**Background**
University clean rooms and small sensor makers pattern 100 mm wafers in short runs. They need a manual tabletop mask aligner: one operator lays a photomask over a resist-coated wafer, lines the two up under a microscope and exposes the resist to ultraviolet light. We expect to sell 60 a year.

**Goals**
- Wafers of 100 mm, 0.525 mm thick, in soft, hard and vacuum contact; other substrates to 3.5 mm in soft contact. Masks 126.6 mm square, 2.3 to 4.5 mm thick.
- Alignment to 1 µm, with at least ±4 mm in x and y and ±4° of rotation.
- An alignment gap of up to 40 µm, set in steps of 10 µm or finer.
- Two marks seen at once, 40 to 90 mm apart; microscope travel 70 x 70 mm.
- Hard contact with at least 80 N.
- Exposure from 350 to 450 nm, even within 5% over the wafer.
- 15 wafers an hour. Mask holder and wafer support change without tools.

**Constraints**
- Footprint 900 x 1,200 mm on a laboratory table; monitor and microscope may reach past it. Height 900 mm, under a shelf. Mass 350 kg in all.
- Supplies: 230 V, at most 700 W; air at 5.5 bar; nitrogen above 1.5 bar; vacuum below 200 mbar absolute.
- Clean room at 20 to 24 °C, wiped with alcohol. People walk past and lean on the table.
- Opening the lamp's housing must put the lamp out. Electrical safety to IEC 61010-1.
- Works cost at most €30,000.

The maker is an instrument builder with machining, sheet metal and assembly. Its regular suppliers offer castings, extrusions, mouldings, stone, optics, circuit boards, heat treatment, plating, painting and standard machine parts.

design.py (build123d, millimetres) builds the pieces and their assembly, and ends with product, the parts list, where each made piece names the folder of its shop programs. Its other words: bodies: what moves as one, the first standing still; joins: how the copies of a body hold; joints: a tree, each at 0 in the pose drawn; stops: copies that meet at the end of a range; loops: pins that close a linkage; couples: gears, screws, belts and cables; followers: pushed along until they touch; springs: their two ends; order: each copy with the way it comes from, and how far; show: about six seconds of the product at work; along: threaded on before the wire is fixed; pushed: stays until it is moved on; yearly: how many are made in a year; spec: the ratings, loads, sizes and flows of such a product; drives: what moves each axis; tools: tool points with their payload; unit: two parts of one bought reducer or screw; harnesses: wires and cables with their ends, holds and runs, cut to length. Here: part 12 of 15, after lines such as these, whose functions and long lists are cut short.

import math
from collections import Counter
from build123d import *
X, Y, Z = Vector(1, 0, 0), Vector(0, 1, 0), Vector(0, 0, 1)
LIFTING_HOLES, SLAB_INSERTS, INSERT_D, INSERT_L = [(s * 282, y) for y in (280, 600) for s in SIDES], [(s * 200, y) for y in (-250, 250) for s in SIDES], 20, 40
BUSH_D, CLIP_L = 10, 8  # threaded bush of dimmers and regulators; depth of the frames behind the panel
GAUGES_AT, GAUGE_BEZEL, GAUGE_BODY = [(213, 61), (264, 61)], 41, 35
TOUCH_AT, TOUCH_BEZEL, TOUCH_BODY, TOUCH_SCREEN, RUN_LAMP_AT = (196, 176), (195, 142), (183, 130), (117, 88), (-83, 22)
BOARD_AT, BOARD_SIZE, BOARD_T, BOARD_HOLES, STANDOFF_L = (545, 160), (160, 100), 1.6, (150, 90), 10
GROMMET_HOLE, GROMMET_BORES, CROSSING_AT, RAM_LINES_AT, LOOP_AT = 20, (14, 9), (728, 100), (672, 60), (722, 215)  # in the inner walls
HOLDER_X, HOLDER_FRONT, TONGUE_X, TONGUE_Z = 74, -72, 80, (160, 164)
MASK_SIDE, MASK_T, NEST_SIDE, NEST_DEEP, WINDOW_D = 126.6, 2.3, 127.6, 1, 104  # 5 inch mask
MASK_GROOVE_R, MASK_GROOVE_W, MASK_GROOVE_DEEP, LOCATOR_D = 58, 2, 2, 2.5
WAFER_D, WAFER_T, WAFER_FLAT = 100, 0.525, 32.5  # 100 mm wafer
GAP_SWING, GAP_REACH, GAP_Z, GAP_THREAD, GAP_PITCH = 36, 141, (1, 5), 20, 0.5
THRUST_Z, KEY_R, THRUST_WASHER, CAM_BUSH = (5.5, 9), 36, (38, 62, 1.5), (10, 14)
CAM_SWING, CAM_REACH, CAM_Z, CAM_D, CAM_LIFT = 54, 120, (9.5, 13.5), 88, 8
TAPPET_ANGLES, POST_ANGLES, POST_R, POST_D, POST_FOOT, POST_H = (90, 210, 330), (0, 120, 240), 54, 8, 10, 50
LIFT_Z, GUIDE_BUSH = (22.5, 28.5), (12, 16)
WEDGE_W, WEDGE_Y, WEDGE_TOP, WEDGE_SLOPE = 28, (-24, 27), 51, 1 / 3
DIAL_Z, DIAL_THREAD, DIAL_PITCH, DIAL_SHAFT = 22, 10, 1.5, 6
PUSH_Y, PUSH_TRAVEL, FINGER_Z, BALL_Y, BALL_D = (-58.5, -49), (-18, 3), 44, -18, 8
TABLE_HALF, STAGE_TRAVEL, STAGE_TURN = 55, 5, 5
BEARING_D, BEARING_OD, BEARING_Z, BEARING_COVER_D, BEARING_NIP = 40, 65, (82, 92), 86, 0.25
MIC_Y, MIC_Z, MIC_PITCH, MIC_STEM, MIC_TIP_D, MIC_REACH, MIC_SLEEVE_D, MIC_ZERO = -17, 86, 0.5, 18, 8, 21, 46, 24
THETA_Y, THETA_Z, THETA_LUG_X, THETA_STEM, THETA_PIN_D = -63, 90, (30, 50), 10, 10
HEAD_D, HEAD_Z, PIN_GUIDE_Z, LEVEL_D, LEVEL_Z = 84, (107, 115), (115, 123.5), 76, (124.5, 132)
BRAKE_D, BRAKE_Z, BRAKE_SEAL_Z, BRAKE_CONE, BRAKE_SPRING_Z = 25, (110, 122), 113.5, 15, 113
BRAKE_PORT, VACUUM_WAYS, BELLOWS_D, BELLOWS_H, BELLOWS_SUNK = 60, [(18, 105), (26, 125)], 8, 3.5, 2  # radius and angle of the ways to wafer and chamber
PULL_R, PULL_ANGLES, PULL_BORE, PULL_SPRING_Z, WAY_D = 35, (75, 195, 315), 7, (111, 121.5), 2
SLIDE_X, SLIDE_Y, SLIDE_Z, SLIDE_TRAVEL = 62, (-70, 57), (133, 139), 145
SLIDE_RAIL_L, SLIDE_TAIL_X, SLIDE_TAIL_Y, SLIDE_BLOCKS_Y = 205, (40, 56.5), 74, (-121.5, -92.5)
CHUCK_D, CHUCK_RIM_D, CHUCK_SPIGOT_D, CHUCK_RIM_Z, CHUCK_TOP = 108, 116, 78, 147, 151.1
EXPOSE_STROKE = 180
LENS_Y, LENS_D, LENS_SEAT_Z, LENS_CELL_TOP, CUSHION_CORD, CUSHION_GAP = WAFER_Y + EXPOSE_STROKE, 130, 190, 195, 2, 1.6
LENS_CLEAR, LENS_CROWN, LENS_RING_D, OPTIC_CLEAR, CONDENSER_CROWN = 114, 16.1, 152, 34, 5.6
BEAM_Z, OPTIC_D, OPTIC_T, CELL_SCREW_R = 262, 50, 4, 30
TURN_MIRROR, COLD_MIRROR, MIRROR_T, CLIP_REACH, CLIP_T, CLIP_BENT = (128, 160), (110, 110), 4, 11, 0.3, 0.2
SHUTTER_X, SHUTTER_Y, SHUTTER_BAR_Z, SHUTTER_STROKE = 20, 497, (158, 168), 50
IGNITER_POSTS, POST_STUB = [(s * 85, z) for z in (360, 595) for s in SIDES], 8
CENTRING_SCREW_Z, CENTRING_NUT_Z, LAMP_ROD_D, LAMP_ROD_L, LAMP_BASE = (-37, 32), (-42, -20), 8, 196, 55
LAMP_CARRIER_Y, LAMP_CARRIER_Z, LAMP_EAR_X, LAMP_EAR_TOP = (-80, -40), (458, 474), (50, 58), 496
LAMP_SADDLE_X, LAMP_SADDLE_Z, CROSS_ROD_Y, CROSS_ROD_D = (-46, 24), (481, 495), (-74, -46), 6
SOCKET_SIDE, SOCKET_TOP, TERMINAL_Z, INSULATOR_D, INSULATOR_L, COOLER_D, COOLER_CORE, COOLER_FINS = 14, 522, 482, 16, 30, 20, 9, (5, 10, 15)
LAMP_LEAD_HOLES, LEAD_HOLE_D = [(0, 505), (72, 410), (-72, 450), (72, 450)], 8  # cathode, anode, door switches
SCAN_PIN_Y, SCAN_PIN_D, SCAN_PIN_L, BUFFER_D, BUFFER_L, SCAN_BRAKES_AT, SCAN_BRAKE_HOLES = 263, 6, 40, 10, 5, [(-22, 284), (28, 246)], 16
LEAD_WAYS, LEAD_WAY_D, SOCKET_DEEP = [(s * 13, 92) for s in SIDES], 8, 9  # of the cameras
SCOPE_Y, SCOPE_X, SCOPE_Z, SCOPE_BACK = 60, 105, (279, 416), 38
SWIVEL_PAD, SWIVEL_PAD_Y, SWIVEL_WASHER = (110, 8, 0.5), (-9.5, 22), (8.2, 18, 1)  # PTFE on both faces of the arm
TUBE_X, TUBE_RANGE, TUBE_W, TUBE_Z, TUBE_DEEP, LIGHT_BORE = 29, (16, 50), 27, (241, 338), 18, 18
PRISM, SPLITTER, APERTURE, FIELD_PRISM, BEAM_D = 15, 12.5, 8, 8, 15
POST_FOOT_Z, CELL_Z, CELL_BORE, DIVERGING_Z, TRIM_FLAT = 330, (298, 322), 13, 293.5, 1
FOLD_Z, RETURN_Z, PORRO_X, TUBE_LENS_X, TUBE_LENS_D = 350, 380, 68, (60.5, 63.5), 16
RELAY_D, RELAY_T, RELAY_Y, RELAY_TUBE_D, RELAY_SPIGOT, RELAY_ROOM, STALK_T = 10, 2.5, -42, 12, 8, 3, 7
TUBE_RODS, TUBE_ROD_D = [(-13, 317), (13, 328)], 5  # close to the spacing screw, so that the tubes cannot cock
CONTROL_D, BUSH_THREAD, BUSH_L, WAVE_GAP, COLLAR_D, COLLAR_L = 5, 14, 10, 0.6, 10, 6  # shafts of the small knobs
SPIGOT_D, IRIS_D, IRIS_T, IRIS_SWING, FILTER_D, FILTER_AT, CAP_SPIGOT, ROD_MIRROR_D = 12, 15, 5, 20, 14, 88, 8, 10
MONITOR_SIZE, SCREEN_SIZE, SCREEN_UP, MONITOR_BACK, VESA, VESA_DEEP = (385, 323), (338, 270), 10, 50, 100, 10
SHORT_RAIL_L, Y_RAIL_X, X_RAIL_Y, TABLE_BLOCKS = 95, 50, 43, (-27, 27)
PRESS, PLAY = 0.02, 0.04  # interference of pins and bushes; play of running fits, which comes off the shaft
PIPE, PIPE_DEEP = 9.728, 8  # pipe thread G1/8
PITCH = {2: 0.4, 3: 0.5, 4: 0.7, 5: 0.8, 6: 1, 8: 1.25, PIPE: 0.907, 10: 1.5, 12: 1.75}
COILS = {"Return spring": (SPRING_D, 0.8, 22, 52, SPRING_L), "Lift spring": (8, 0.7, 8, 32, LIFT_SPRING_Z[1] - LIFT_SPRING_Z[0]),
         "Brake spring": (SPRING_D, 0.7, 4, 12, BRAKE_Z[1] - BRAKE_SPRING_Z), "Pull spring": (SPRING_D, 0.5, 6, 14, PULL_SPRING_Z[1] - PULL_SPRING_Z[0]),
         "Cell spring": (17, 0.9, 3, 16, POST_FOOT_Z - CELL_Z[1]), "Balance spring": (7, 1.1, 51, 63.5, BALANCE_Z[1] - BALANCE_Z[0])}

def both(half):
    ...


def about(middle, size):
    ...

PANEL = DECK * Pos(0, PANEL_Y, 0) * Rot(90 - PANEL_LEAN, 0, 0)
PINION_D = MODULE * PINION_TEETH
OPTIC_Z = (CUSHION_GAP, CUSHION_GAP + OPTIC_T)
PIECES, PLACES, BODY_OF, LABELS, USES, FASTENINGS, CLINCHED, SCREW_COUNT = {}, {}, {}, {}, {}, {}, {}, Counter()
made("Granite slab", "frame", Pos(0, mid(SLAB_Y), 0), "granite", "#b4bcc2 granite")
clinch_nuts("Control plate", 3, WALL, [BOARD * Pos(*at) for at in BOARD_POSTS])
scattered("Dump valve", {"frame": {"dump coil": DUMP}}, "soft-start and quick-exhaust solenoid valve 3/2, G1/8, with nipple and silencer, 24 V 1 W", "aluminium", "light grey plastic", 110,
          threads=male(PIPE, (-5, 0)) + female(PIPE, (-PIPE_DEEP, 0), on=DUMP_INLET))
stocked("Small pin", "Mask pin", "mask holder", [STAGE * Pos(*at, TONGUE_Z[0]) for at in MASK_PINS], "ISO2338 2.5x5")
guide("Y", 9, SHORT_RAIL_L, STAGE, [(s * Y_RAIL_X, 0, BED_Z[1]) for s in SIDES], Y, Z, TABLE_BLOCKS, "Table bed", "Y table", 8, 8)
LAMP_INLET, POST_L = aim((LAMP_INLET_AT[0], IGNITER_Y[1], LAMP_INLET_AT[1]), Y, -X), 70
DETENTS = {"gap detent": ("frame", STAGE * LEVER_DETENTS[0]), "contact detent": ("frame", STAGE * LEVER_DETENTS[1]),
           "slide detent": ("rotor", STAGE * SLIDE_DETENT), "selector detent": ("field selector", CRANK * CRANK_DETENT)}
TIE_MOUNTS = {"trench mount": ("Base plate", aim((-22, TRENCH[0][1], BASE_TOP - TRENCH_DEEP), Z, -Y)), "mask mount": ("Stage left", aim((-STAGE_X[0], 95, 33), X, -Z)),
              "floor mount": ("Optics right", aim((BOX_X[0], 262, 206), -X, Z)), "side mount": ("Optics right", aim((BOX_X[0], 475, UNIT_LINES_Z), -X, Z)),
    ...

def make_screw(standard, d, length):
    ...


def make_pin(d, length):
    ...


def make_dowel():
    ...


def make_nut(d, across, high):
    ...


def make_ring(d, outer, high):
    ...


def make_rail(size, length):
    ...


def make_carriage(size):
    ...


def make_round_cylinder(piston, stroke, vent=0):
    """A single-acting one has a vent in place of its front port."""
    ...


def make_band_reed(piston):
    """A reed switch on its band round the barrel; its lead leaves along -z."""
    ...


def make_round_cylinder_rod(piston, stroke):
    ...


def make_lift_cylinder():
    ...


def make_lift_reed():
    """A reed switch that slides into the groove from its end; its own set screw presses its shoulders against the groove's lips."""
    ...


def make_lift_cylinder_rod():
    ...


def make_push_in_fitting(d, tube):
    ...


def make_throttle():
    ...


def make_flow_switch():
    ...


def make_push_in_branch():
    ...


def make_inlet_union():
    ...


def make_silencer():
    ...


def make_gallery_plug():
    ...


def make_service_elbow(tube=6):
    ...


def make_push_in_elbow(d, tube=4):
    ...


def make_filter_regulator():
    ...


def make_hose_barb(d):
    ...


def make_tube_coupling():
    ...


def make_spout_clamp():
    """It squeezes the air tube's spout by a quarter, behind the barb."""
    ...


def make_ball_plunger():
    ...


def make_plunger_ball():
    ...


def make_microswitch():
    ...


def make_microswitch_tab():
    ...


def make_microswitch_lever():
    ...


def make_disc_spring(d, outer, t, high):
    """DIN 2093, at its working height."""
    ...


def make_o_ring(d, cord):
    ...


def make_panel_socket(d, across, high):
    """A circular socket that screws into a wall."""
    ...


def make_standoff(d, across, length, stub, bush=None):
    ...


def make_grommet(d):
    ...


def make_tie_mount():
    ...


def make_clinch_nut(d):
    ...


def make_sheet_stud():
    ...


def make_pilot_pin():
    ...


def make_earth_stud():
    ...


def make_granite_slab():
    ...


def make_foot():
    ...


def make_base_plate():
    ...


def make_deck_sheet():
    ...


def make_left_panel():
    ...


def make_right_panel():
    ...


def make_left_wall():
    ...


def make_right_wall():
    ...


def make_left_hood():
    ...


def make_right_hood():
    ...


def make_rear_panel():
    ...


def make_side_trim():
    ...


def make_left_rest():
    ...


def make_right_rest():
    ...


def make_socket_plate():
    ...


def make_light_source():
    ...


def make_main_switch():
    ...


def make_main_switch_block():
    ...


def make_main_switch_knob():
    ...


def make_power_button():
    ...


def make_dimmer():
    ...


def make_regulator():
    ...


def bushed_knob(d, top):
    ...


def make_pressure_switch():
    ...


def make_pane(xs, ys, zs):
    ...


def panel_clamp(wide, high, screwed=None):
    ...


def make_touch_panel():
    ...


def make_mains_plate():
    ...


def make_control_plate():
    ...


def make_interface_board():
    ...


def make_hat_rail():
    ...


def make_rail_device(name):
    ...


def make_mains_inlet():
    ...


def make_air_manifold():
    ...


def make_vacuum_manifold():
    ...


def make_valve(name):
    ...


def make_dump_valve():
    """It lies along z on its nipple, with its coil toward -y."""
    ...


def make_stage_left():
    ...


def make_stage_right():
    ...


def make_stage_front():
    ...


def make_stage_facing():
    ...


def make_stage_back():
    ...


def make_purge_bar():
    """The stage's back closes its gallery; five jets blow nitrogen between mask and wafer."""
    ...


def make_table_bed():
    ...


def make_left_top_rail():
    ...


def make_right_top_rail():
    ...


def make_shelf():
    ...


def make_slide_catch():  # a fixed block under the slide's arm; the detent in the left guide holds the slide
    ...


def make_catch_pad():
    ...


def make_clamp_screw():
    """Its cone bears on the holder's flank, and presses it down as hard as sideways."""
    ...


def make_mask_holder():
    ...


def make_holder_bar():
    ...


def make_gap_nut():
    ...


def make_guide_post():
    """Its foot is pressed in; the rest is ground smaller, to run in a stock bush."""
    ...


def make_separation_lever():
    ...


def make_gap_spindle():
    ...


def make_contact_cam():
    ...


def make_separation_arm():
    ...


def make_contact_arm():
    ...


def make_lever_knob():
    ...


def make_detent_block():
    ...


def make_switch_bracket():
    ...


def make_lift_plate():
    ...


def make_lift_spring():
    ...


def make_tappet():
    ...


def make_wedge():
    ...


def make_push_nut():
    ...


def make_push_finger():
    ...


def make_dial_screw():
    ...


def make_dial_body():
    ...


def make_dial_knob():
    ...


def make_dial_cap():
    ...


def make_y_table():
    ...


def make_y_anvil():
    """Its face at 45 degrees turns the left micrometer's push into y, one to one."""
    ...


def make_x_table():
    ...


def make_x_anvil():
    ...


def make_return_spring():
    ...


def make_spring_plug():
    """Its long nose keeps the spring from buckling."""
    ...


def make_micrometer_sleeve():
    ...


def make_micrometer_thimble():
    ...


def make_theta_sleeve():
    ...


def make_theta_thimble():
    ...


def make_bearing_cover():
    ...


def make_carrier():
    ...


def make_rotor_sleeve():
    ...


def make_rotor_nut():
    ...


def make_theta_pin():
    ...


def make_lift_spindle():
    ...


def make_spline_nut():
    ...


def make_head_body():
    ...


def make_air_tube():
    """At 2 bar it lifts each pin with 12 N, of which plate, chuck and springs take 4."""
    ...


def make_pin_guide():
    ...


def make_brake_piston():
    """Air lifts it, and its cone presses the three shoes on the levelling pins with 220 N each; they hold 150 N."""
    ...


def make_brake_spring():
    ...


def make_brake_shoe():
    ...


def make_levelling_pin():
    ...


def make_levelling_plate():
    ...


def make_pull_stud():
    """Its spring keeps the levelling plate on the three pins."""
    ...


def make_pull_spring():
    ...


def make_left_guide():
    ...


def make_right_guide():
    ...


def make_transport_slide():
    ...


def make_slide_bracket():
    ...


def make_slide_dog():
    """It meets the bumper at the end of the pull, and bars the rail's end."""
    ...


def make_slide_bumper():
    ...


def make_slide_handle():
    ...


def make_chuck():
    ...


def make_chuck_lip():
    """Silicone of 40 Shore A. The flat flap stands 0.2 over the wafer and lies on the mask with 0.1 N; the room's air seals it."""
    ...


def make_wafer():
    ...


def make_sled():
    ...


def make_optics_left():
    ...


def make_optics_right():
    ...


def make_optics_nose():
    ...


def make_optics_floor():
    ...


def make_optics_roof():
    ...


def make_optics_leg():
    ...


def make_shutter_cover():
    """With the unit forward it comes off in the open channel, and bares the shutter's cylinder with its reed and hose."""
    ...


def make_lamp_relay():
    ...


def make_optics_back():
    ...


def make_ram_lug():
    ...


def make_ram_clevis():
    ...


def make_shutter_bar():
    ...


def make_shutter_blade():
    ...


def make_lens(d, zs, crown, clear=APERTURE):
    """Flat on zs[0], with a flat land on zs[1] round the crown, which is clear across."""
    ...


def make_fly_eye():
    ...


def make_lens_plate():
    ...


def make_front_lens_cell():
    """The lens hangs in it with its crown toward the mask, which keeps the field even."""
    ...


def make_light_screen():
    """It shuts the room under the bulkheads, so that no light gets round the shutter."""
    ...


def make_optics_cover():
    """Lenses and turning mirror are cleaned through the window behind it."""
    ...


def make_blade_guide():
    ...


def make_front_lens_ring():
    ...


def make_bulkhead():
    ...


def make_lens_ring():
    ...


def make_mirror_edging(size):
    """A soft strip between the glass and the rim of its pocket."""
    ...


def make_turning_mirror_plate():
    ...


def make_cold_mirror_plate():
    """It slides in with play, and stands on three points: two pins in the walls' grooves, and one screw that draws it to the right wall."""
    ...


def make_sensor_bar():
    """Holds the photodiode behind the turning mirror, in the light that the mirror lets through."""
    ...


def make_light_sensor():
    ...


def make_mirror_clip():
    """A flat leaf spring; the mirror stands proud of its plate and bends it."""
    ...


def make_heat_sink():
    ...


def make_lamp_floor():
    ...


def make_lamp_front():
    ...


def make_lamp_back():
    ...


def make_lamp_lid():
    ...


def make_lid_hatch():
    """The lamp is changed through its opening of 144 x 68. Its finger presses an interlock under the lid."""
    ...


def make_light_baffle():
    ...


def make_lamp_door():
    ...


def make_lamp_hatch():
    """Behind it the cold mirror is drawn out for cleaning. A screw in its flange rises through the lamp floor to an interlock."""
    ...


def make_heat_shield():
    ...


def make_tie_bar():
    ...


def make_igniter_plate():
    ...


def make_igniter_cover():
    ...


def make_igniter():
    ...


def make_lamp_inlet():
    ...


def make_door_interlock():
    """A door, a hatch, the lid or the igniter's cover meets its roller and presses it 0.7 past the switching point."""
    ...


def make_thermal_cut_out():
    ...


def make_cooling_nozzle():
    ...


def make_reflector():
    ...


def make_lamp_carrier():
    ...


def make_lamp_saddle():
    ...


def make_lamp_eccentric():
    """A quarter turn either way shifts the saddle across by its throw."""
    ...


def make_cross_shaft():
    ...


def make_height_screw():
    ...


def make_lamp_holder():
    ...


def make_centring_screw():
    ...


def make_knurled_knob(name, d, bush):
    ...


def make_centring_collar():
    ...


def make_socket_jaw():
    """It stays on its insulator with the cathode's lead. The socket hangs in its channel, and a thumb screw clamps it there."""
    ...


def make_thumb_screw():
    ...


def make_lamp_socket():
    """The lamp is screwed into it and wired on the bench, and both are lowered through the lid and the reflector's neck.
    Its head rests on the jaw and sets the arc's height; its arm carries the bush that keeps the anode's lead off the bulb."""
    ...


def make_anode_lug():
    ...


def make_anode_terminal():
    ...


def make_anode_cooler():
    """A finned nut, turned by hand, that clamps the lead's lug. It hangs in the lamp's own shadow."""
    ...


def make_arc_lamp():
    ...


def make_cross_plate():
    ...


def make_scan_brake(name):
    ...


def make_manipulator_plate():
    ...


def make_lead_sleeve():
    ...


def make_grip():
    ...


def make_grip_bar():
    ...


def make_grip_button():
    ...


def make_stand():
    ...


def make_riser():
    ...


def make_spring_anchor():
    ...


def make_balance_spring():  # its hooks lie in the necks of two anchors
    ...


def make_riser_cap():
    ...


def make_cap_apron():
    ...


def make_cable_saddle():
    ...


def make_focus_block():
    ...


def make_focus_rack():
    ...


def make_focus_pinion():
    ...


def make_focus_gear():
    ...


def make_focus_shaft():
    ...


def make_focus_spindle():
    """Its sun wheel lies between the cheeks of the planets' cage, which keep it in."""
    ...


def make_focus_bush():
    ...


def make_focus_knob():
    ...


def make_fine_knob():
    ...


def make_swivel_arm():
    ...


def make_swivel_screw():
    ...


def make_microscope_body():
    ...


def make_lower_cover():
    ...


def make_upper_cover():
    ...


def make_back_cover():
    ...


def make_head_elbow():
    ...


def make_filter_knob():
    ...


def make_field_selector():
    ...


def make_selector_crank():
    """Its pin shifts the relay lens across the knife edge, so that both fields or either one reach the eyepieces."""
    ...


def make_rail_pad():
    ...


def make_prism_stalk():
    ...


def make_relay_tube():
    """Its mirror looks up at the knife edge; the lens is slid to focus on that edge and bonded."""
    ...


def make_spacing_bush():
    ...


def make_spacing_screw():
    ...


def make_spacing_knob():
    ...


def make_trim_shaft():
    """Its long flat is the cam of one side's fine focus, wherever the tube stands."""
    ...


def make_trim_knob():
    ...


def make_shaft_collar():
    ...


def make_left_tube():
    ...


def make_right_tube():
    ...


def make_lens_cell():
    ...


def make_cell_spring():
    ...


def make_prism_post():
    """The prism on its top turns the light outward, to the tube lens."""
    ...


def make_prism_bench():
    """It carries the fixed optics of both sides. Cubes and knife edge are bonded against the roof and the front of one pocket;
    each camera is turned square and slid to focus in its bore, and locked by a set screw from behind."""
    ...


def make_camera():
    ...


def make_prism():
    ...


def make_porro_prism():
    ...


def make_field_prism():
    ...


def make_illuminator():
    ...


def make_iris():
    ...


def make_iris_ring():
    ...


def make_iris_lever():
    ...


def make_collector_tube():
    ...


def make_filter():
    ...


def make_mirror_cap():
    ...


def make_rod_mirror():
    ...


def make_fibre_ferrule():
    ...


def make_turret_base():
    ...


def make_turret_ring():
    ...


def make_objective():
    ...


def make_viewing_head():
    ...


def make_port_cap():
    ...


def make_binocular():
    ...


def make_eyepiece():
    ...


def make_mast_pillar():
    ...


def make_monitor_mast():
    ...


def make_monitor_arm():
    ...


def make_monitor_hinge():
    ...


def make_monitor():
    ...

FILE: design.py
def placed(name, piece):
    return [place * piece for place in PLACES[name]]


if __name__ == "__main__":
    assembly = Compound(children=[
        *placed("Granite slab", make_granite_slab()),  # Granite slab
        *placed("Slab insert", make_ring(12, INSERT_D, INSERT_L)),  # Slab insert
        *placed("Foot", make_foot()),  # Foot
        *placed("Base plate", make_base_plate()),  # Base plate
        *placed("Deck sheet", make_deck_sheet()),  # Deck sheet
        *placed("Left panel", make_left_panel()),  # Left panel
        *placed("Right panel", make_right_panel()),  # Right panel
        *placed("Left wall", make_left_wall()),  # Left wall
        *placed("Right wall", make_right_wall()),  # Right wall
        *placed("Left hood", make_left_hood()),  # Left hood
        *placed("Right hood", make_right_hood()),  # Right hood
        *placed("Rear panel", make_rear_panel()),  # Rear panel
        *placed("Side trim", make_side_trim()),  # Side trim
        *placed("Left rest", make_left_rest()),  # Left rest
        *placed("Right rest", make_right_rest()),  # Right rest
        *placed("Socket plate", make_socket_plate()),  # Socket plate
        *placed("Light source", make_light_source()),  # Light source
        *placed("Main switch", make_main_switch()),  # Main switch
        *placed("Main switch knob", make_main_switch_knob()),  # Main switch knob
        *placed("Main switch block", make_main_switch_block()),  # Main switch block
        *placed("Power button", make_power_button()),  # Power button
        *placed("Switch nut", make_nut(22, 27, 4)),  # Switch nut
        *placed("Dimmer", make_dimmer()),  # Dimmer
        *placed("Dimmer knob", bushed_knob(18, 18)),  # Dimmer knob
        *placed("Regulator", make_regulator()),  # Regulator
        *placed("Regulator knob", bushed_knob(13, 20)),  # Regulator knob
        *placed("Vacuum regulator", make_regulator()),  # Vacuum regulator
        *placed("Vacuum regulator knob", bushed_knob(13, 20)),  # Vacuum regulator knob
        *placed("Bush nut", make_ring(BUSH_D, 20, 3)),  # Bush nut
        *placed("Pressure switch", make_pressure_switch()),  # Pressure switch
        *placed("Pressure display", make_pane(both(12), (-8, 11), (4, 5))),  # Pressure display
        *placed("Pressure switch clip", panel_clamp(GAUGE_BODY, GAUGE_BODY)),  # Pressure switch clip
        *placed("Touch panel", make_touch_panel()),  # Touch panel
        *placed("Touch screen", make_pane(both(TOUCH_SCREEN[0] / 2), both(TOUCH_SCREEN[1] / 2), (3, 5))),  # Touch screen
        *placed("Touch panel clamp", panel_clamp(*TOUCH_BODY, "Touch panel clamp")),  # Touch panel clamp
        *placed("Mains plate", make_mains_plate()),  # Mains plate
        *placed("Control plate", make_control_plate()),  # Control plate
        *placed("Interface board", make_interface_board()),  # Interface board
        *placed("Hat rail", make_hat_rail()),  # Hat rail
        *placed("Breaker", make_rail_device("Breaker")),  # Breaker
        *placed("Earth block", make_rail_device("Earth block")),  # Earth block
        *placed("Power supply", make_rail_device("Power supply")),  # Power supply
        *placed("Controller", make_rail_device("Controller")),  # Controller
        *placed("End stop", make_rail_device("End stop")),  # End stop
        *placed("Mains inlet", make_mains_inlet()),  # Mains inlet
        *placed("Union nut", make_nut(14, 17, 4)),  # Union nut
        *placed("Air manifold", make_air_manifold()),  # Air manifold
        *placed("Vacuum manifold", make_vacuum_manifold()),  # Vacuum manifold
        *placed("Cylinder valve", make_valve("Cylinder valve")),  # Cylinder valve
        *placed("Brake valve", make_valve("Brake valve")),  # Brake valve
        *placed("Vacuum valve", make_valve("Vacuum valve")),  # Vacuum valve
        *placed("Wafer valve", make_valve("Wafer valve")),  # Wafer valve
        *placed("Stage left", make_stage_left()),  # Stage left
        *placed("Stage right", make_stage_right()),  # Stage right
        *placed("Table bed", make_table_bed()),  # Table bed
        *placed("Left top rail", make_left_top_rail()),  # Left top rail
        *placed("Slide catch", make_slide_catch()),  # Slide catch
        *placed("Catch pad", make_catch_pad()),  # Catch pad
        *placed("Stage front", make_stage_front()),  # Stage front
        *placed("Stage back", make_stage_back()),  # Stage back
        *placed("Purge bar", make_purge_bar()),  # Purge bar
        *placed("Right top rail", make_right_top_rail()),  # Right top rail
        *placed("Stage facing", make_stage_facing()),  # Stage facing
        *placed("Shelf", make_shelf()),  # Shelf
        *placed("Clamp screw", make_clamp_screw()),  # Clamp screw
        *placed("Mask holder", make_mask_holder()),  # Mask holder
        *placed("Holder bar", make_holder_bar()),  # Holder bar
        *placed("Mask nipple", make_ring(2, 3 - PLAY, 22)),  # Mask nipple
        *placed("Small pin", make_pin(LOCATOR_D, 5)),  # Small pin
        *placed("Mask", make_pane(both(MASK_SIDE / 2), both(MASK_SIDE / 2), (0, MASK_T))),  # Mask
        *placed("Guide post", make_guide_post()),  # Guide post
        *placed("Tall stop", make_pin(5, 22)),  # Tall stop
        *placed("Short stop", make_pin(5, 14)),  # Short stop
        *placed("Gap nut", make_gap_nut()),  # Gap nut
        *placed("Separation lever", make_separation_lever()),  # Separation lever
        *placed("Gap spindle", make_gap_spindle()),  # Gap spindle
        *placed("Thrust washer", make_ring(*THRUST_WASHER)),  # Thrust washer
        *placed("Contact cam", make_contact_cam()),  # Contact cam
        *placed("Cam bush", make_ring(CAM_BUSH[0], CAM_BUSH[1] + 2 * PRESS, CAM_Z[1] - CAM_Z[0])),  # Cam bush
        *placed("Separation arm", make_separation_arm()),  # Separation arm
        *placed("Contact arm", make_contact_arm()),  # Contact arm
        *placed("Lever knob", make_lever_knob()),  # Lever knob
        *placed("Detent block", make_detent_block()),  # Detent block
        *placed("Switch bracket", make_switch_bracket()),  # Switch bracket
        *placed("Microswitch", make_microswitch()),  # Microswitch
        *placed("Microswitch tab", make_microswitch_tab()),  # Microswitch tab
        *placed("Microswitch lever", make_microswitch_lever()),  # Microswitch lever
        *placed("Lift plate", make_lift_plate()),  # Lift plate
        *placed("Guide bush", make_ring(POST_D, GUIDE_BUSH[0] + 2 * PRESS, GUIDE_BUSH[1])),  # Guide bush
        *placed("Tappet", make_tappet()),  # Tappet
        *placed("Lift spring", make_lift_spring()),  # Lift spring
        *placed("Wedge", make_wedge()),  # Wedge
        *placed("Push nut", make_push_nut()),  # Push nut
        *placed("Push finger", make_push_finger()),  # Push finger
        *placed("Dial screw", make_dial_screw()),  # Dial screw
        *placed("Dial body", make_dial_body()),  # Dial body
        *placed("Dial knob", make_dial_knob()),  # Dial knob
        *placed("Dial cap", make_dial_cap()),  # Dial cap
        *placed("Y table", make_y_table()),  # Y table
        *placed("Y anvil", make_y_anvil()),  # Y anvil
        *placed("X table", make_x_table()),  # X table
        *placed("X anvil", make_x_anvil()),  # X anvil
        *placed("Short rail", make_rail(9, SHORT_RAIL_L)),  # Short rail
        *placed("Short carriage", make_carriage(9)),  # Short carriage
        *placed("Micrometer sleeve", make_micrometer_sleeve()),  # Micrometer sleeve
        *placed("Micrometer thimble", make_micrometer_thimble()),  # Micrometer thimble
        *placed("Theta sleeve", make_theta_sleeve()),  # Theta sleeve
        *placed("Theta thimble", make_theta_thimble()),  # Theta thimble
        *placed("Return spring", make_return_spring()),  # Return spring
        *placed("Spring plug", make_spring_plug()),  # Spring plug
        *placed("Bearing outer ring", make_ring(52.6, BEARING_OD, 10)),  # Bearing outer ring
        *placed("Bearing inner ring", make_ring(BEARING_D, 52.5, 10)),  # Bearing inner ring
        *placed("Bearing cover", make_bearing_cover()),  # Bearing cover
        *placed("Carrier", make_carrier()),  # Carrier
        *placed("Rotor sleeve", make_rotor_sleeve()),  # Rotor sleeve
        *placed("Rotor nut", make_rotor_nut()),  # Rotor nut
        *placed("Theta pin", make_theta_pin()),  # Theta pin
        *placed("Spline nut", make_spline_nut()),  # Spline nut
        *placed("Lift spindle", make_lift_spindle()),  # Lift spindle
        *placed("Head body", make_head_body()),  # Head body
        *placed("Air tube", make_air_tube()),  # Air tube
        *placed("Tube coupling", make_tube_coupling()),  # Tube coupling
        *placed("Spout clamp", make_spout_clamp()),  # Spout clamp
        *placed("Pin guide", make_pin_guide()),  # Pin guide
        *placed("Brake piston", make_brake_piston()),  # Brake piston
        *placed("Brake seal", make_o_ring(BRAKE_D - 2, 1)),  # Brake seal
        *placed("Brake spring", make_brake_spring()),  # Brake spring
        *placed("Brake shoe", make_brake_shoe()),  # Brake shoe
        *placed("Vacuum bellows", make_ring(WAY_D, BELLOWS_D, BELLOWS_H)),  # Vacuum bellows
        *placed("Levelling pin", make_levelling_pin()),  # Levelling pin
        *placed("Levelling plate", make_levelling_plate()),  # Levelling plate
        *placed("Pull stud", make_pull_stud()),  # Pull stud
        *placed("Pull spring", make_pull_spring()),  # Pull spring
        *placed("Left guide", make_left_guide()),  # Left guide
        *placed("Right guide", make_right_guide()),  # Right guide
        *placed("Slide stop", make_pin(2, 14)),  # Slide stop
        *placed("Slide dog", make_slide_dog()),  # Slide dog
        *placed("Slide bumper", make_slide_bumper()),  # Slide bumper
        *placed("Transport slide", make_transport_slide()),  # Transport slide
        *placed("Slide bracket", make_slide_bracket()),  # Slide bracket
        *placed("Long rail", make_rail(9, SLIDE_RAIL_L)),  # Long rail
        *placed("Long carriage", make_carriage(9)),  # Long carriage
        *placed("Slide handle", make_slide_handle()),  # Slide handle
        *placed("Key pin", make_pin(3, 10)),  # Key pin
        *placed("Chuck", make_chuck()),  # Chuck
        *placed("Chuck lip", make_chuck_lip()),  # Chuck lip
        *placed("Wafer", make_wafer()),  # Wafer
        *placed("Sled", make_sled()),  # Sled
        *placed("Optics left", make_optics_left()),  # Optics left
        *placed("Optics right", make_optics_right()),  # Optics right
        *placed("Optics nose", make_optics_nose()),  # Optics nose
        *placed("Optics floor", make_optics_floor()),  # Optics floor
        *placed("Optics roof", make_optics_roof()),  # Optics roof
        *placed("Hose bush", make_ring(3, LEAD_WAY_D, 6)),  # Hose bush
        *placed("Optics leg", make_optics_leg()),  # Optics leg
        *placed("Optics back", make_optics_back()),  # Optics back
        *placed("Ram lug", make_ram_lug()),  # Ram lug
        *placed("Shutter bar", make_shutter_bar()),  # Shutter bar
        *placed("Sled rail", make_rail(15, 470)),  # Sled rail
        *placed("Sled carriage", make_carriage(15)),  # Sled carriage
        *placed("Ram clevis", make_ram_clevis()),  # Ram clevis
        *placed("Clevis pin", make_pin(8 - PLAY, 40)),  # Clevis pin
        *placed("Slide cylinder", make_round_cylinder(20, EXPOSE_STROKE)),  # Slide cylinder
        *placed("Slide cylinder rod", make_round_cylinder_rod(20, EXPOSE_STROKE)),  # Slide cylinder rod
        *placed("Slide reed", make_band_reed(20)),  # Slide reed
        *placed("Ram nut", make_nut(8, 13, 4)),  # Ram nut
        *placed("Shutter cylinder", make_round_cylinder(10, SHUTTER_STROKE, WAY_D)),  # Shutter cylinder
        *placed("Shutter cylinder rod", make_round_cylinder_rod(10, SHUTTER_STROKE)),  # Shutter cylinder rod
        *placed("Shutter reed", make_band_reed(10)),  # Shutter reed
        *placed("Shutter blade", make_shutter_blade()),  # Shutter blade
        *placed("Blade nut", make_nut(4, 7, 3.2)),  # Blade nut
        *placed("Front lens", make_lens(LENS_D, (LENS_CELL_TOP - CUSHION_GAP - LENS_SEAT_Z, 0), -LENS_CROWN, LENS_CLEAR)),  # Front lens
        *placed("Front lens cell", make_front_lens_cell()),  # Front lens cell
        *placed("Front lens cushion", make_o_ring(LENS_D - 2 * CUSHION_CORD, CUSHION_CORD)),  # Front lens cushion
        *placed("Front lens ring", make_front_lens_ring()),  # Front lens ring
        *placed("Bulkhead", make_bulkhead()),  # Bulkhead
        *placed("Lens ring", make_lens_ring()),  # Lens ring
        *placed("Fly eye", make_fly_eye()),  # Fly eye
        *placed("Condenser lens", make_lens(OPTIC_D, OPTIC_Z[::-1], -CONDENSER_CROWN, OPTIC_CLEAR)),  # Condenser lens
        *placed("Optic cushion", make_o_ring(OPTIC_D - 2 * CUSHION_CORD, CUSHION_CORD)),  # Optic cushion
        *placed("Lens plate", make_lens_plate()),  # Lens plate
        *placed("Light screen", make_light_screen()),  # Light screen
        *placed("Optics cover", make_optics_cover()),  # Optics cover
        *placed("Shutter cover", make_shutter_cover()),  # Shutter cover
        *placed("Lamp relay", make_lamp_relay()),  # Lamp relay
        *placed("Blade guide", make_blade_guide()),  # Blade guide
        *placed("Turning mirror plate", make_turning_mirror_plate()),  # Turning mirror plate
        *placed("Cold mirror plate", make_cold_mirror_plate()),  # Cold mirror plate
        *placed("Turning mirror", make_pane(*[both(v / 2) for v in TURN_MIRROR], (-MIRROR_T, 0))),  # Turning mirror
        *placed("Cold mirror", make_pane(*[both(v / 2) for v in COLD_MIRROR], (-MIRROR_T, 0))),  # Cold mirror
        *placed("Turning mirror edging", make_mirror_edging(TURN_MIRROR)),  # Turning mirror edging
        *placed("Cold mirror edging", make_mirror_edging(COLD_MIRROR)),  # Cold mirror edging
        *placed("Mirror clip", make_mirror_clip()),  # Mirror clip
        *placed("Sensor bar", make_sensor_bar()),  # Sensor bar
        *placed("Light sensor", make_light_sensor()),  # Light sensor
        *placed("Heat sink", make_heat_sink()),  # Heat sink
        *placed("Lamp floor", make_lamp_floor()),  # Lamp floor
        *placed("Lamp front", make_lamp_front()),  # Lamp front
        *placed("Lamp back", make_lamp_back()),  # Lamp back
        *placed("Lamp lid", make_lamp_lid()),  # Lamp lid
        *placed("Lid hatch", make_lid_hatch()),  # Lid hatch
        *placed("Light baffle", make_light_baffle()),  # Light baffle
        *placed("Tie bar", make_tie_bar()),  # Tie bar
        *placed("Lamp door", make_lamp_door()),  # Lamp door
        *placed("Lamp hatch", make_lamp_hatch()),  # Lamp hatch
        *placed("Heat shield", make_heat_shield()),  # Heat shield
        *placed("Igniter plate", make_igniter_plate()),  # Igniter plate
        *placed("Igniter cover", make_igniter_cover()),  # Igniter cover
        *placed("Igniter post", make_standoff(4, 7, POST_L, POST_STUB)),  # Igniter post
        *placed("Igniter", make_igniter()),  # Igniter
        *placed("Lamp inlet", make_lamp_inlet()),  # Lamp inlet
        *placed("Reflector", make_reflector()),  # Reflector
        *placed("Lamp rod", make_pin(8 - PLAY, LAMP_ROD_L)),  # Lamp rod
        *placed("Lamp carrier", make_lamp_carrier()),  # Lamp carrier
        *placed("Cross rod", make_pin(CROSS_ROD_D - PLAY, 2 * LAMP_EAR_X[1])),  # Cross rod
        *placed("Lamp saddle", make_lamp_saddle()),  # Lamp saddle
        *placed("Cross shaft", make_cross_shaft()),  # Cross shaft
        *placed("Lamp eccentric", make_lamp_eccentric()),  # Lamp eccentric
        *placed("Height screw", make_height_screw()),  # Height screw
        *placed("Lamp knob", make_knurled_knob("Lamp knob", 24, CONTROL_D)),  # Lamp knob
        *placed("Lamp insulator", make_standoff(5, INSULATOR_D, INSULATOR_L, 8, 4)),  # Lamp insulator
        *placed("Terminal stud", make_earth_stud()),  # Terminal stud
        *placed("Lamp holder", make_lamp_holder()),  # Lamp holder
        *placed("Centring screw", make_centring_screw()),  # Centring screw
        *placed("Centring knob", make_knurled_knob("Centring knob", 36, 6)),  # Centring knob
        *placed("Centring collar", make_centring_collar()),  # Centring collar
        *placed("Lamp socket", make_lamp_socket()),  # Lamp socket
        *placed("Socket jaw", make_socket_jaw()),  # Socket jaw
        *placed("Socket screw", make_thumb_screw()),  # Socket screw
        *placed("Anode lug", make_anode_lug()),  # Anode lug
        *placed("Anode terminal", make_anode_terminal()),  # Anode terminal
        *placed("Arc lamp", make_arc_lamp()),  # Arc lamp
        *placed("Anode cooler", make_anode_cooler()),  # Anode cooler
        *placed("Cooling nozzle", make_cooling_nozzle()),  # Cooling nozzle
        *placed("Ceramic bush", make_ring(5, LEAD_HOLE_D - 0.1, 11)),  # Ceramic bush
        *placed("Door interlock", make_door_interlock()),  # Door interlock
        *placed("Thermal cut-out", make_thermal_cut_out()),  # Thermal cut-out
        *placed("Cross plate", make_cross_plate()),  # Cross plate
        *placed("Scan stop", make_pin(SCAN_PIN_D, SCAN_PIN_L)),  # Scan stop
        *placed("Scan buffer", make_ring(SCAN_PIN_D + PLAY, BUFFER_D, BUFFER_L)),  # Scan buffer
        *placed("Y scan brake", make_scan_brake("Y scan brake")),  # Y scan brake
        *placed("X scan brake", make_scan_brake("X scan brake")),  # X scan brake
        *placed("Manipulator plate", make_manipulator_plate()),  # Manipulator plate
        *placed("Lead sleeve", make_lead_sleeve()),  # Lead sleeve
        *placed("Stand", make_stand()),  # Stand
        *placed("Grip", make_grip()),  # Grip
        *placed("Grip bar", make_grip_bar()),  # Grip bar
        *placed("Grip button", make_grip_button()),  # Grip button
        *placed("Scan X rail", make_rail(9, 175)),  # Scan X rail
        *placed("Scan X carriage", make_carriage(9)),  # Scan X carriage
        *placed("Lift cylinder", make_lift_cylinder()),  # Lift cylinder
        *placed("Lift cylinder rod", make_lift_cylinder_rod()),  # Lift cylinder rod
        *placed("Lift reed", make_lift_reed()),  # Lift reed
        *placed("Riser", make_riser()),  # Riser
        *placed("Riser cap", make_riser_cap()),  # Riser cap
        *placed("Cap apron", make_cap_apron()),  # Cap apron
        *placed("Cable saddle", make_cable_saddle()),  # Cable saddle
        *placed("Focus block", make_focus_block()),  # Focus block
        *placed("Swivel arm", make_swivel_arm()),  # Swivel arm
        *placed("Microscope rail", make_rail(9, 80)),  # Microscope rail
        *placed("Microscope carriage", make_carriage(9)),  # Microscope carriage
        *placed("Focus rack", make_focus_rack()),  # Focus rack
        *placed("Focus pinion", make_focus_pinion()),  # Focus pinion
        *placed("Focus shaft", make_focus_shaft()),  # Focus shaft
        *placed("Focus gear", make_focus_gear()),  # Focus gear
        *placed("Focus spindle", make_focus_spindle()),  # Focus spindle
        *placed("Focus bush", make_focus_bush()),  # Focus bush
        *placed("Focus knob", make_focus_knob()),  # Focus knob
        *placed("Fine knob", make_fine_knob()),  # Fine knob
        *placed("Focus stop", make_pin(6, 18)),  # Focus stop
        *placed("Balance spring", make_balance_spring()),  # Balance spring
        *placed("Spring anchor", make_spring_anchor()),  # Spring anchor
        *placed("Microscope body", make_microscope_body()),  # Microscope body
        *placed("Lower cover", make_lower_cover()),  # Lower cover
        *placed("Upper cover", make_upper_cover()),  # Upper cover
        *placed("Back cover", make_back_cover()),  # Back cover
        *placed("Head elbow", make_head_elbow()),  # Head elbow
        *placed("Swivel screw", make_swivel_screw()),  # Swivel screw
        *placed("Swivel pad", make_pane(*[both(v / 2) for v in SWIVEL_PAD])),  # Swivel pad
        *placed("Swivel washer", make_ring(*SWIVEL_WASHER)),  # Swivel washer
        *placed("Swivel spring", make_disc_spring(8.2, 16, 0.4, 0.55)),  # Swivel spring
        *placed("Filter knob", make_filter_knob()),  # Filter knob
        *placed("Tube rod", make_pin(TUBE_ROD_D - PLAY, 2 * SCOPE_X)),  # Tube rod
        *placed("Spacing bush", make_spacing_bush()),  # Spacing bush
        *placed("Spacing screw", make_spacing_screw()),  # Spacing screw
        *placed("Spacing knob", make_spacing_knob()),  # Spacing knob
        *placed("Trim shaft", make_trim_shaft()),  # Trim shaft
        *placed("Trim knob", make_trim_knob()),  # Trim knob
        *placed("Wave washer", make_ring(5.3, 10, 0.5)),  # Wave washer
        *placed("Shaft collar", make_shaft_collar()),  # Shaft collar
        *placed("Left tube", make_left_tube()),  # Left tube
        *placed("Right tube", make_right_tube()),  # Right tube
        *placed("Lens cell", make_lens_cell()),  # Lens cell
        *placed("Diverging lens", make_lens(LIGHT_BORE - PLAY, (0, 2), -1.05, BEAM_D - 1)),  # Diverging lens
        *placed("Relay lens", make_lens(RELAY_D - PLAY, (0, RELAY_T), 0.3)),  # Relay lens
        *placed("Focus lens", make_lens(BEAM_D - PLAY, (0, RELAY_T), 0.8, CELL_BORE)),  # Focus lens
        *placed("Tube lens", make_lens(TUBE_LENS_D - PLAY, (0, TUBE_LENS_X[1] - TUBE_LENS_X[0]), 0.5, BEAM_D - 0.5)),  # Tube lens
        *placed("Porro prism", make_porro_prism()),  # Porro prism
        *placed("Relay tube", make_relay_tube()),  # Relay tube
        *placed("Cell spring", make_cell_spring()),  # Cell spring
        *placed("Splitter cube", make_pane(*[both(SPLITTER / 2)] * 3)),  # Splitter cube
        *placed("Prism post", make_prism_post()),  # Prism post
        *placed("Prism bench", make_prism_bench()),  # Prism bench
        *placed("Camera", make_camera()),  # Camera
        *placed("Field selector", make_field_selector()),  # Field selector
        *placed("Selector crank", make_selector_crank()),  # Selector crank
        *placed("Cross pin", make_pin(2, 8)),  # Cross pin
        *placed("Crank pin", make_pin(3, 28)),  # Crank pin
        *placed("Rail pad", make_rail_pad()),  # Rail pad
        *placed("Prism", make_prism()),  # Prism
        *placed("Prism stalk", make_prism_stalk()),  # Prism stalk
        *placed("Field prism", make_field_prism()),  # Field prism
        *placed("Illuminator", make_illuminator()),  # Illuminator
        *placed("Iris", make_iris()),  # Iris
        *placed("Iris ring", make_iris_ring()),  # Iris ring
        *placed("Iris lever", make_iris_lever()),  # Iris lever
        *placed("Collector tube", make_collector_tube()),  # Collector tube
        *placed("Yellow filter", make_filter()),  # Yellow filter
        *placed("Collector lens", make_lens(FILTER_D - 0.2, (0, 2.8), 0.5, FILTER_D - 7)),  # Collector lens
        *placed("Lens cushion", make_o_ring(10.5, 1.5)),  # Lens cushion
        *placed("Mirror cap", make_mirror_cap()),  # Mirror cap
        *placed("Rod mirror", make_rod_mirror()),  # Rod mirror
        *placed("Fibre ferrule", make_fibre_ferrule()),  # Fibre ferrule
        *placed("Turret base", make_turret_base()),  # Turret base
        *placed("Turret ring", make_turret_ring()),  # Turret ring
        *placed("Objective", make_objective()),  # Objective
        *placed("Viewing head", make_viewing_head()),  # Viewing head
        *placed("Port cap", make_port_cap()),  # Port cap
        *placed("Binocular", make_binocular()),  # Binocular
        *placed("Eyepiece", make_eyepiece()),  # Eyepiece
        *placed("Eye lens", make_lens(22, (0, 1), 0.8, 15)),  # Eye lens
        *placed("Mast pillar", make_mast_pillar()),  # Mast pillar
        *placed("Monitor mast", make_monitor_mast()),  # Monitor mast
        *placed("Monitor arm", make_monitor_arm()),  # Monitor arm
        *placed("Monitor hinge", make_monitor_hinge()),  # Monitor hinge
        *placed("Monitor", make_monitor()),  # Monitor
        *placed("Monitor screen", make_pane(both(SCREEN_SIZE[0] / 2), (4, 6), about(SCREEN_UP, SCREEN_SIZE[1]))),  # Monitor screen
        *placed("Monitor key", make_pin(6, 1.5)),  # Monitor key
        *placed("Ball plunger", make_ball_plunger()),  # Ball plunger
        *placed("Plunger ball", make_plunger_ball()),  # Plunger ball
        *placed("Heavy ball plunger", make_ball_plunger()),  # Heavy ball plunger
        *placed("Heavy plunger ball", make_plunger_ball()),  # Heavy plunger ball
        *placed("Hose barb", make_hose_barb(3)),  # Hose barb
        *placed("Bulkhead barb", make_hose_barb(5)),  # Bulkhead barb
        *placed("Push-in fitting", make_push_in_fitting(5, 4)),  # Push-in fitting
        *placed("Push-in elbow", make_push_in_elbow(5)),  # Push-in elbow
        *placed("Ram elbow", make_push_in_elbow(PIPE)),  # Ram elbow
        *placed("Service elbow", make_service_elbow()),  # Service elbow
        *placed("Filter regulator", make_filter_regulator()),  # Filter regulator
        *placed("Nitrogen regulator", make_filter_regulator()),  # Nitrogen regulator
        *placed("Dump valve", make_dump_valve()),  # Dump valve
        *placed("Throttle", make_throttle()),  # Throttle
        *placed("Reducing throttle", make_throttle()),  # Reducing throttle
        *placed("Flow switch", make_flow_switch()),  # Flow switch
        *placed("Push-in branch", make_push_in_branch()),  # Push-in branch
        *placed("Supply fitting", make_push_in_fitting(PIPE, 6)),  # Supply fitting
        *placed("Tap fitting", make_push_in_fitting(PIPE, 4)),  # Tap fitting
        *placed("Silencer", make_silencer()),  # Silencer
        *placed("Gallery plug", make_gallery_plug()),  # Gallery plug
        *placed("Inlet union", make_inlet_union()),  # Inlet union
        *placed("Signal socket", make_panel_socket(16, 18, 12)),  # Signal socket
        *placed("Signal socket nut", make_nut(16, 19, 3)),  # Signal socket nut
        *placed("Video socket", make_panel_socket(8, 11, 8)),  # Video socket
        *placed("Standoff", make_standoff(3, 5.5, STANDOFF_L, 6)),  # Standoff
        *placed("Earth stud", make_earth_stud()),  # Earth stud
        *placed("Sheet stud", make_sheet_stud()),  # Sheet stud
        *placed("Pilot pin", make_pilot_pin()),  # Pilot pin
        *placed("Clinch nut M3", make_clinch_nut(3)),  # Clinch nut M3
        *placed("Clinch nut M4", make_clinch_nut(4)),  # Clinch nut M4
        *placed("Wide grommet", make_grommet(GROMMET_BORES[0])),  # Wide grommet
        *placed("Narrow grommet", make_grommet(GROMMET_BORES[1])),  # Narrow grommet
        *placed("Tie mount", make_tie_mount()),  # Tie mount
        *placed("Dowel", make_dowel()),  # Dowel

        *placed("Sunk screw M3x8", make_screw("ISO10642", 3, 8)),  # Sunk screw M3x8
        *placed("Sunk screw M3x16", make_screw("ISO10642", 3, 16)),  # Sunk screw M3x16
        *placed("Sunk screw M3x20", make_screw("ISO10642", 3, 20)),  # Sunk screw M3x20
        *placed("Sunk screw M4x12", make_screw("ISO10642", 4, 12)),  # Sunk screw M4x12
        *placed("Sunk screw M4x16", make_screw("ISO10642", 4, 16)),  # Sunk screw M4x16
        *placed("Set screw M3x3", make_screw("ISO4026", 3, 3)),  # Set screw M3x3
        *placed("Set screw M4x6", make_screw("ISO4026", 4, 6)),  # Set screw M4x6
        *placed("Cap screw M2x10", make_screw("ISO4762", 2, 10)),  # Cap screw M2x10
        *placed("Cap screw M3x6", make_screw("ISO4762", 3, 6)),  # Cap screw M3x6
        *placed("Cap screw M3x8", make_screw("ISO4762", 3, 8)),  # Cap screw M3x8
        *placed("Cap screw M3x10", make_screw("ISO4762", 3, 10)),  # Cap screw M3x10
        *placed("Cap screw M3x12", make_screw("ISO4762", 3, 12)),  # Cap screw M3x12
        *placed("Cap screw M3x16", make_screw("ISO4762", 3, 16)),  # Cap screw M3x16
        *placed("Cap screw M3x25", make_screw("ISO4762", 3, 25)),  # Cap screw M3x25
        *placed("Cap screw M3x30", make_screw("ISO4762", 3, 30)),  # Cap screw M3x30
        *placed("Cap screw M4x12", make_screw("ISO4762", 4, 12)),  # Cap screw M4x12
        *placed("Cap screw M4x25", make_screw("ISO4762", 4, 25)),  # Cap screw M4x25
        *placed("Cap screw M5x20", make_screw("ISO4762", 5, 20)),  # Cap screw M5x20
        *placed("Cap screw M5x30", make_screw("ISO4762", 5, 30)),  # Cap screw M5x30
        *placed("Cap screw M6x16", make_screw("ISO4762", 6, 16)),  # Cap screw M6x16
        *placed("Cap screw M6x30", make_screw("ISO4762", 6, 30)),  # Cap screw M6x30
        *placed("Button screw M3x6", make_screw("ISO7380", 3, 6)),  # Button screw M3x6
        *placed("Button screw M3x8", make_screw("ISO7380", 3, 8)),  # Button screw M3x8
        *placed("Button screw M3x16", make_screw("ISO7380", 3, 16)),  # Button screw M3x16
        *placed("Button screw M4x8", make_screw("ISO7380", 4, 8)),  # Button screw M4x8
        *placed("Button screw M4x12", make_screw("ISO7380", 4, 12)),  # Button screw M4x12
        *placed("Button screw M5x16", make_screw("ISO7380", 5, 16)),  # Button screw M5x16
    ])

# ======== Axes and order of assembly

def copies(*names):
    """Every copy of the pieces or uses named; a label, or a name with its number, is that copy alone."""
    return [copy for name in names for copy in ([f"{name}-{k + 1}" for k in range(len(PLACES[name]))] if name in PLACES else USES.get(name, [LABELS.get(name, name)]))]


def fitted(where):
    """The labels that end so."""
    return ", ".join(label for label in LABELS if label.endswith(f" {where}"))


def place_of(copy):
    name, _, k = LABELS.get(copy, copy).rpartition("-")
    return PLACES[name][int(k) - 1]


def point(frame, *at):
    return [round(v, 4) for v in (frame * Pos(*at)).position]


def way(frame, direction=Z):
    return [round(v, 6) for v in (frame * Pos(direction)).position - frame.position]


def joint(kind, on, moves, frame, axis=Z, span=None, name=None, **more):
    return {"name": name or moves, "type": kind, "on": on, "moves": moves, "at": point(frame, 0, 0, 0), "axis": way(frame, axis), **({"range": list(span)} if span else {}), **more}


def joins(kind, *pairs):
    """Each copy of the first piece of a pair to the second piece, or to its like-numbered copy."""
    return [[a, copies(second)[k % len(copies(second))], kind] for first, second in pairs for k, a in enumerate(copies(*first.split(", ")))]


def springs(name, *bodies):
    """Each copy of a coil spring between the two bodies at its ends."""
    return [{"copy": copy, "from": [a, point(place_of(copy), 0, 0, 0)], "to": [b, point(place_of(copy), 0, 0, COILS[name][4])]} for copy, (a, b) in zip(copies(name), bodies)]


def flow(of, bar, inlet, outlet, clear):
    """An open passage from a fitting to a point."""
    return {"of": of, "bar": bar, "in": point(place_of(inlet), 0, 0, 3), "out": outlet, "bore": clear}


def put(names, side=None, travel=80, **more):
    return [{"put": copies(*names.split(", ")), **({} if side is None else {"from": list(side), "travel": travel}), **more}]


def tighten(*labels):
    sets = [FASTENINGS[label] for label in labels]
    return [{"put": screws.copies, "from": way(screws.seats[0]), "travel": screws.length + screws.sink + 3} for screws in sets]


def fix(name, side, travel=80):
    return put(name, side, travel) + tighten(name)


def flanks(*labels):
    return tighten(*[f"{side} {label}" for label in labels for side in ("Left", "Right")])


def aside(name, steps, side=None, travel=200, **more):
    return [{"group": name, "steps": steps}] + put(f"@{name}", side, travel, **more)


def along_axes(names, direction=Z, travel=40):
    """Each copy comes in along its own axis."""
    return [step for copy in copies(*names.split(", ")) for step in put(copy, way(place_of(copy), direction), travel)]


def clinched(name):
    """A sheet with its nuts and studs."""
    return put(name) + along_axes(", ".join(copy for copy, (sheet, *_) in CLINCHED.items() if sheet == name), travel=12)


def tie_mounts(on):
    return [step for label, (name, at) in TIE_MOUNTS.items() if name == on for step in fix(label, way(at))]


def detent(name):
    return put(f"{name} detent plunger, {name} detent ball", way(DETENTS[f"{name} detent"][1], -Z), 20)


def microswitch(k):
    return put(", ".join([f"Microswitch-{k}", f"Microswitch lever-{k}", *copies("Microswitch tab")[3 * k - 3:3 * k]]), Z)


def thread_on(name, along, travel):
    """Carriages run onto their rails from the two ends."""
    return put(f"{name} carriage-1, {name} carriage-3", -along, travel) + put(f"{name} carriage-2, {name} carriage-4", along, travel)


OUT, IN = way(PANEL), way(PANEL, -Z)
MIC_TURNS = 360 * STAGE_TRAVEL / MIC_PITCH
THETA_TURNS = round(360 * -THETA_Y * math.sin(math.radians(STAGE_TURN)) / MIC_PITCH)
DIAL_RATIO, SPACING_RATIO, CENTRING_RATIO, FOCUS_RATIO = -DIAL_PITCH / 360, -PITCH[5] / 360, -PITCH[6] / 360, -math.pi * PINION_D / 360
INCLINE = Vector(0, 1, WEDGE_SLOPE)
HEAD_RANGE = (PUSH_TRAVEL[0] * WEDGE_SLOPE, CAM_LIFT + PUSH_TRAVEL[1] * WEDGE_SLOPE)
LEVEL_TRAVEL = LEVEL_Z[0] - PIN_GUIDE_Z[1]
# The dial's setting for the mask and wafer drawn, and how far the levelling plate then gives way in contact
DIAL_SET, GAP_RISE, WAFER_GAP = 1.2, GAP_SWING * GAP_PITCH / 360, TONGUE_Z[0] + NEST_DEEP - MASK_T - CHUCK_TOP - WAFER_T
LEVELLED = LEVEL_Z[1] + CAM_LIFT + DIAL_SET * WEDGE_SLOPE + GAP_RISE - SLIDE_Z[0] - WAFER_GAP
TUBE_TRAVEL = [x - TUBE_X for x in TUBE_RANGE]

LIFT_STEPS = (
    put("Guide post-1, Guide post-2, Guide post-3, Tall stop, Short stop", Z) + aside("gap nut", put("Gap nut") + put("Separation lever", Z) + fix("Separation arm", -Z), Z)
    + microswitch(3) + tighten("Gap switch")
    + put("Gap spindle", Z) + put("Thrust washer", Z) + aside("cam", put("Contact cam") + put("Cam bush", Z) + fix("Contact arm", -Z), Z)
    + put("Deck sheet", Z) + put("Lever knob", Z) + fix("Detent block", Z) + detent("gap") + detent("contact") + fix("Switch bracket", Z)
    + microswitch(1) + microswitch(2) + tighten("Microswitch")
    + aside("lift plate", put("Lift plate") + put("Tappet, Guide bush", -Z), Z) + put("Wedge, Lift spring", Z))
FRONT_STEPS = (
    put("Stage front") + fix("Stage facing", -Y) + fix("Shelf", -Y) + fix("Slide catch", -Y) + fix("Catch pad", Z) + put("Dial body", -Y) + put("Dial screw", Y)
    + fix("Dial knob", -Y) + put("Dial cap", -Y) + put("Push nut", Y) + put("Push finger", Y) + put("mask socket", -Y))
HEAD_STEPS = (
    put("Head body") + put("Lift spindle, Spline nut", -Z) + aside("air tube", put("Air tube") + along_axes("Spout clamp") + along_axes("Tube coupling"), Z) + aside("brake", put("Brake piston") + put("Brake seal", -Z), Z) + put("Brake spring", Z)
    + aside("pins", put("Pin guide") + along_axes("Brake shoe") + put("Levelling pin", -Z), Z) + tighten("Pin guide") + along_axes(fitted("on head"))
    + put("Vacuum bellows", Z) + put("Levelling plate", Z) + put("Pull spring", -Z) + put("Pull stud", -Z))
TABLE_STEPS = (
    put("Table bed") + fix("Y rail", Z) + thread_on("Y", Y, 80) + put("Y table", Z) + tighten("Y carriage") + fix("Y anvil", Z) + fix("X rail", Z)
    + put("X carriage-1, X carriage-3", X, 140) + put("X carriage-2, X carriage-4", X)
    + aside("x table", put("X table") + put("X anvil", X) + put("Bearing outer ring, Bearing inner ring", Z), Z) + tighten("X carriage") + fix("Bearing cover", Z)
    + aside("carrier", put("Carrier") + put("Theta pin", -Z) + put("Left guide, Right guide", Z) + flanks("guide") + put("Slide stop-1, Slide stop-2", Z)
            + aside("slide bracket", put("Slide bracket") + put("Slide bumper", Y) + put("Slide carriage-1", Z) + put("Slide carriage-2", Z) + tighten("Slide carriage"), -Y) + tighten("Slide bracket"), Z)
    + put("Rotor sleeve", Z, 100) + put("Rotor nut", -Z) + put("Return spring-3", -Y, 120) + put("Return spring-4", -X) + put("Spring plug-3", -X)
    + along_axes(fitted("over bed")) + along_axes(fitted("under bed")))
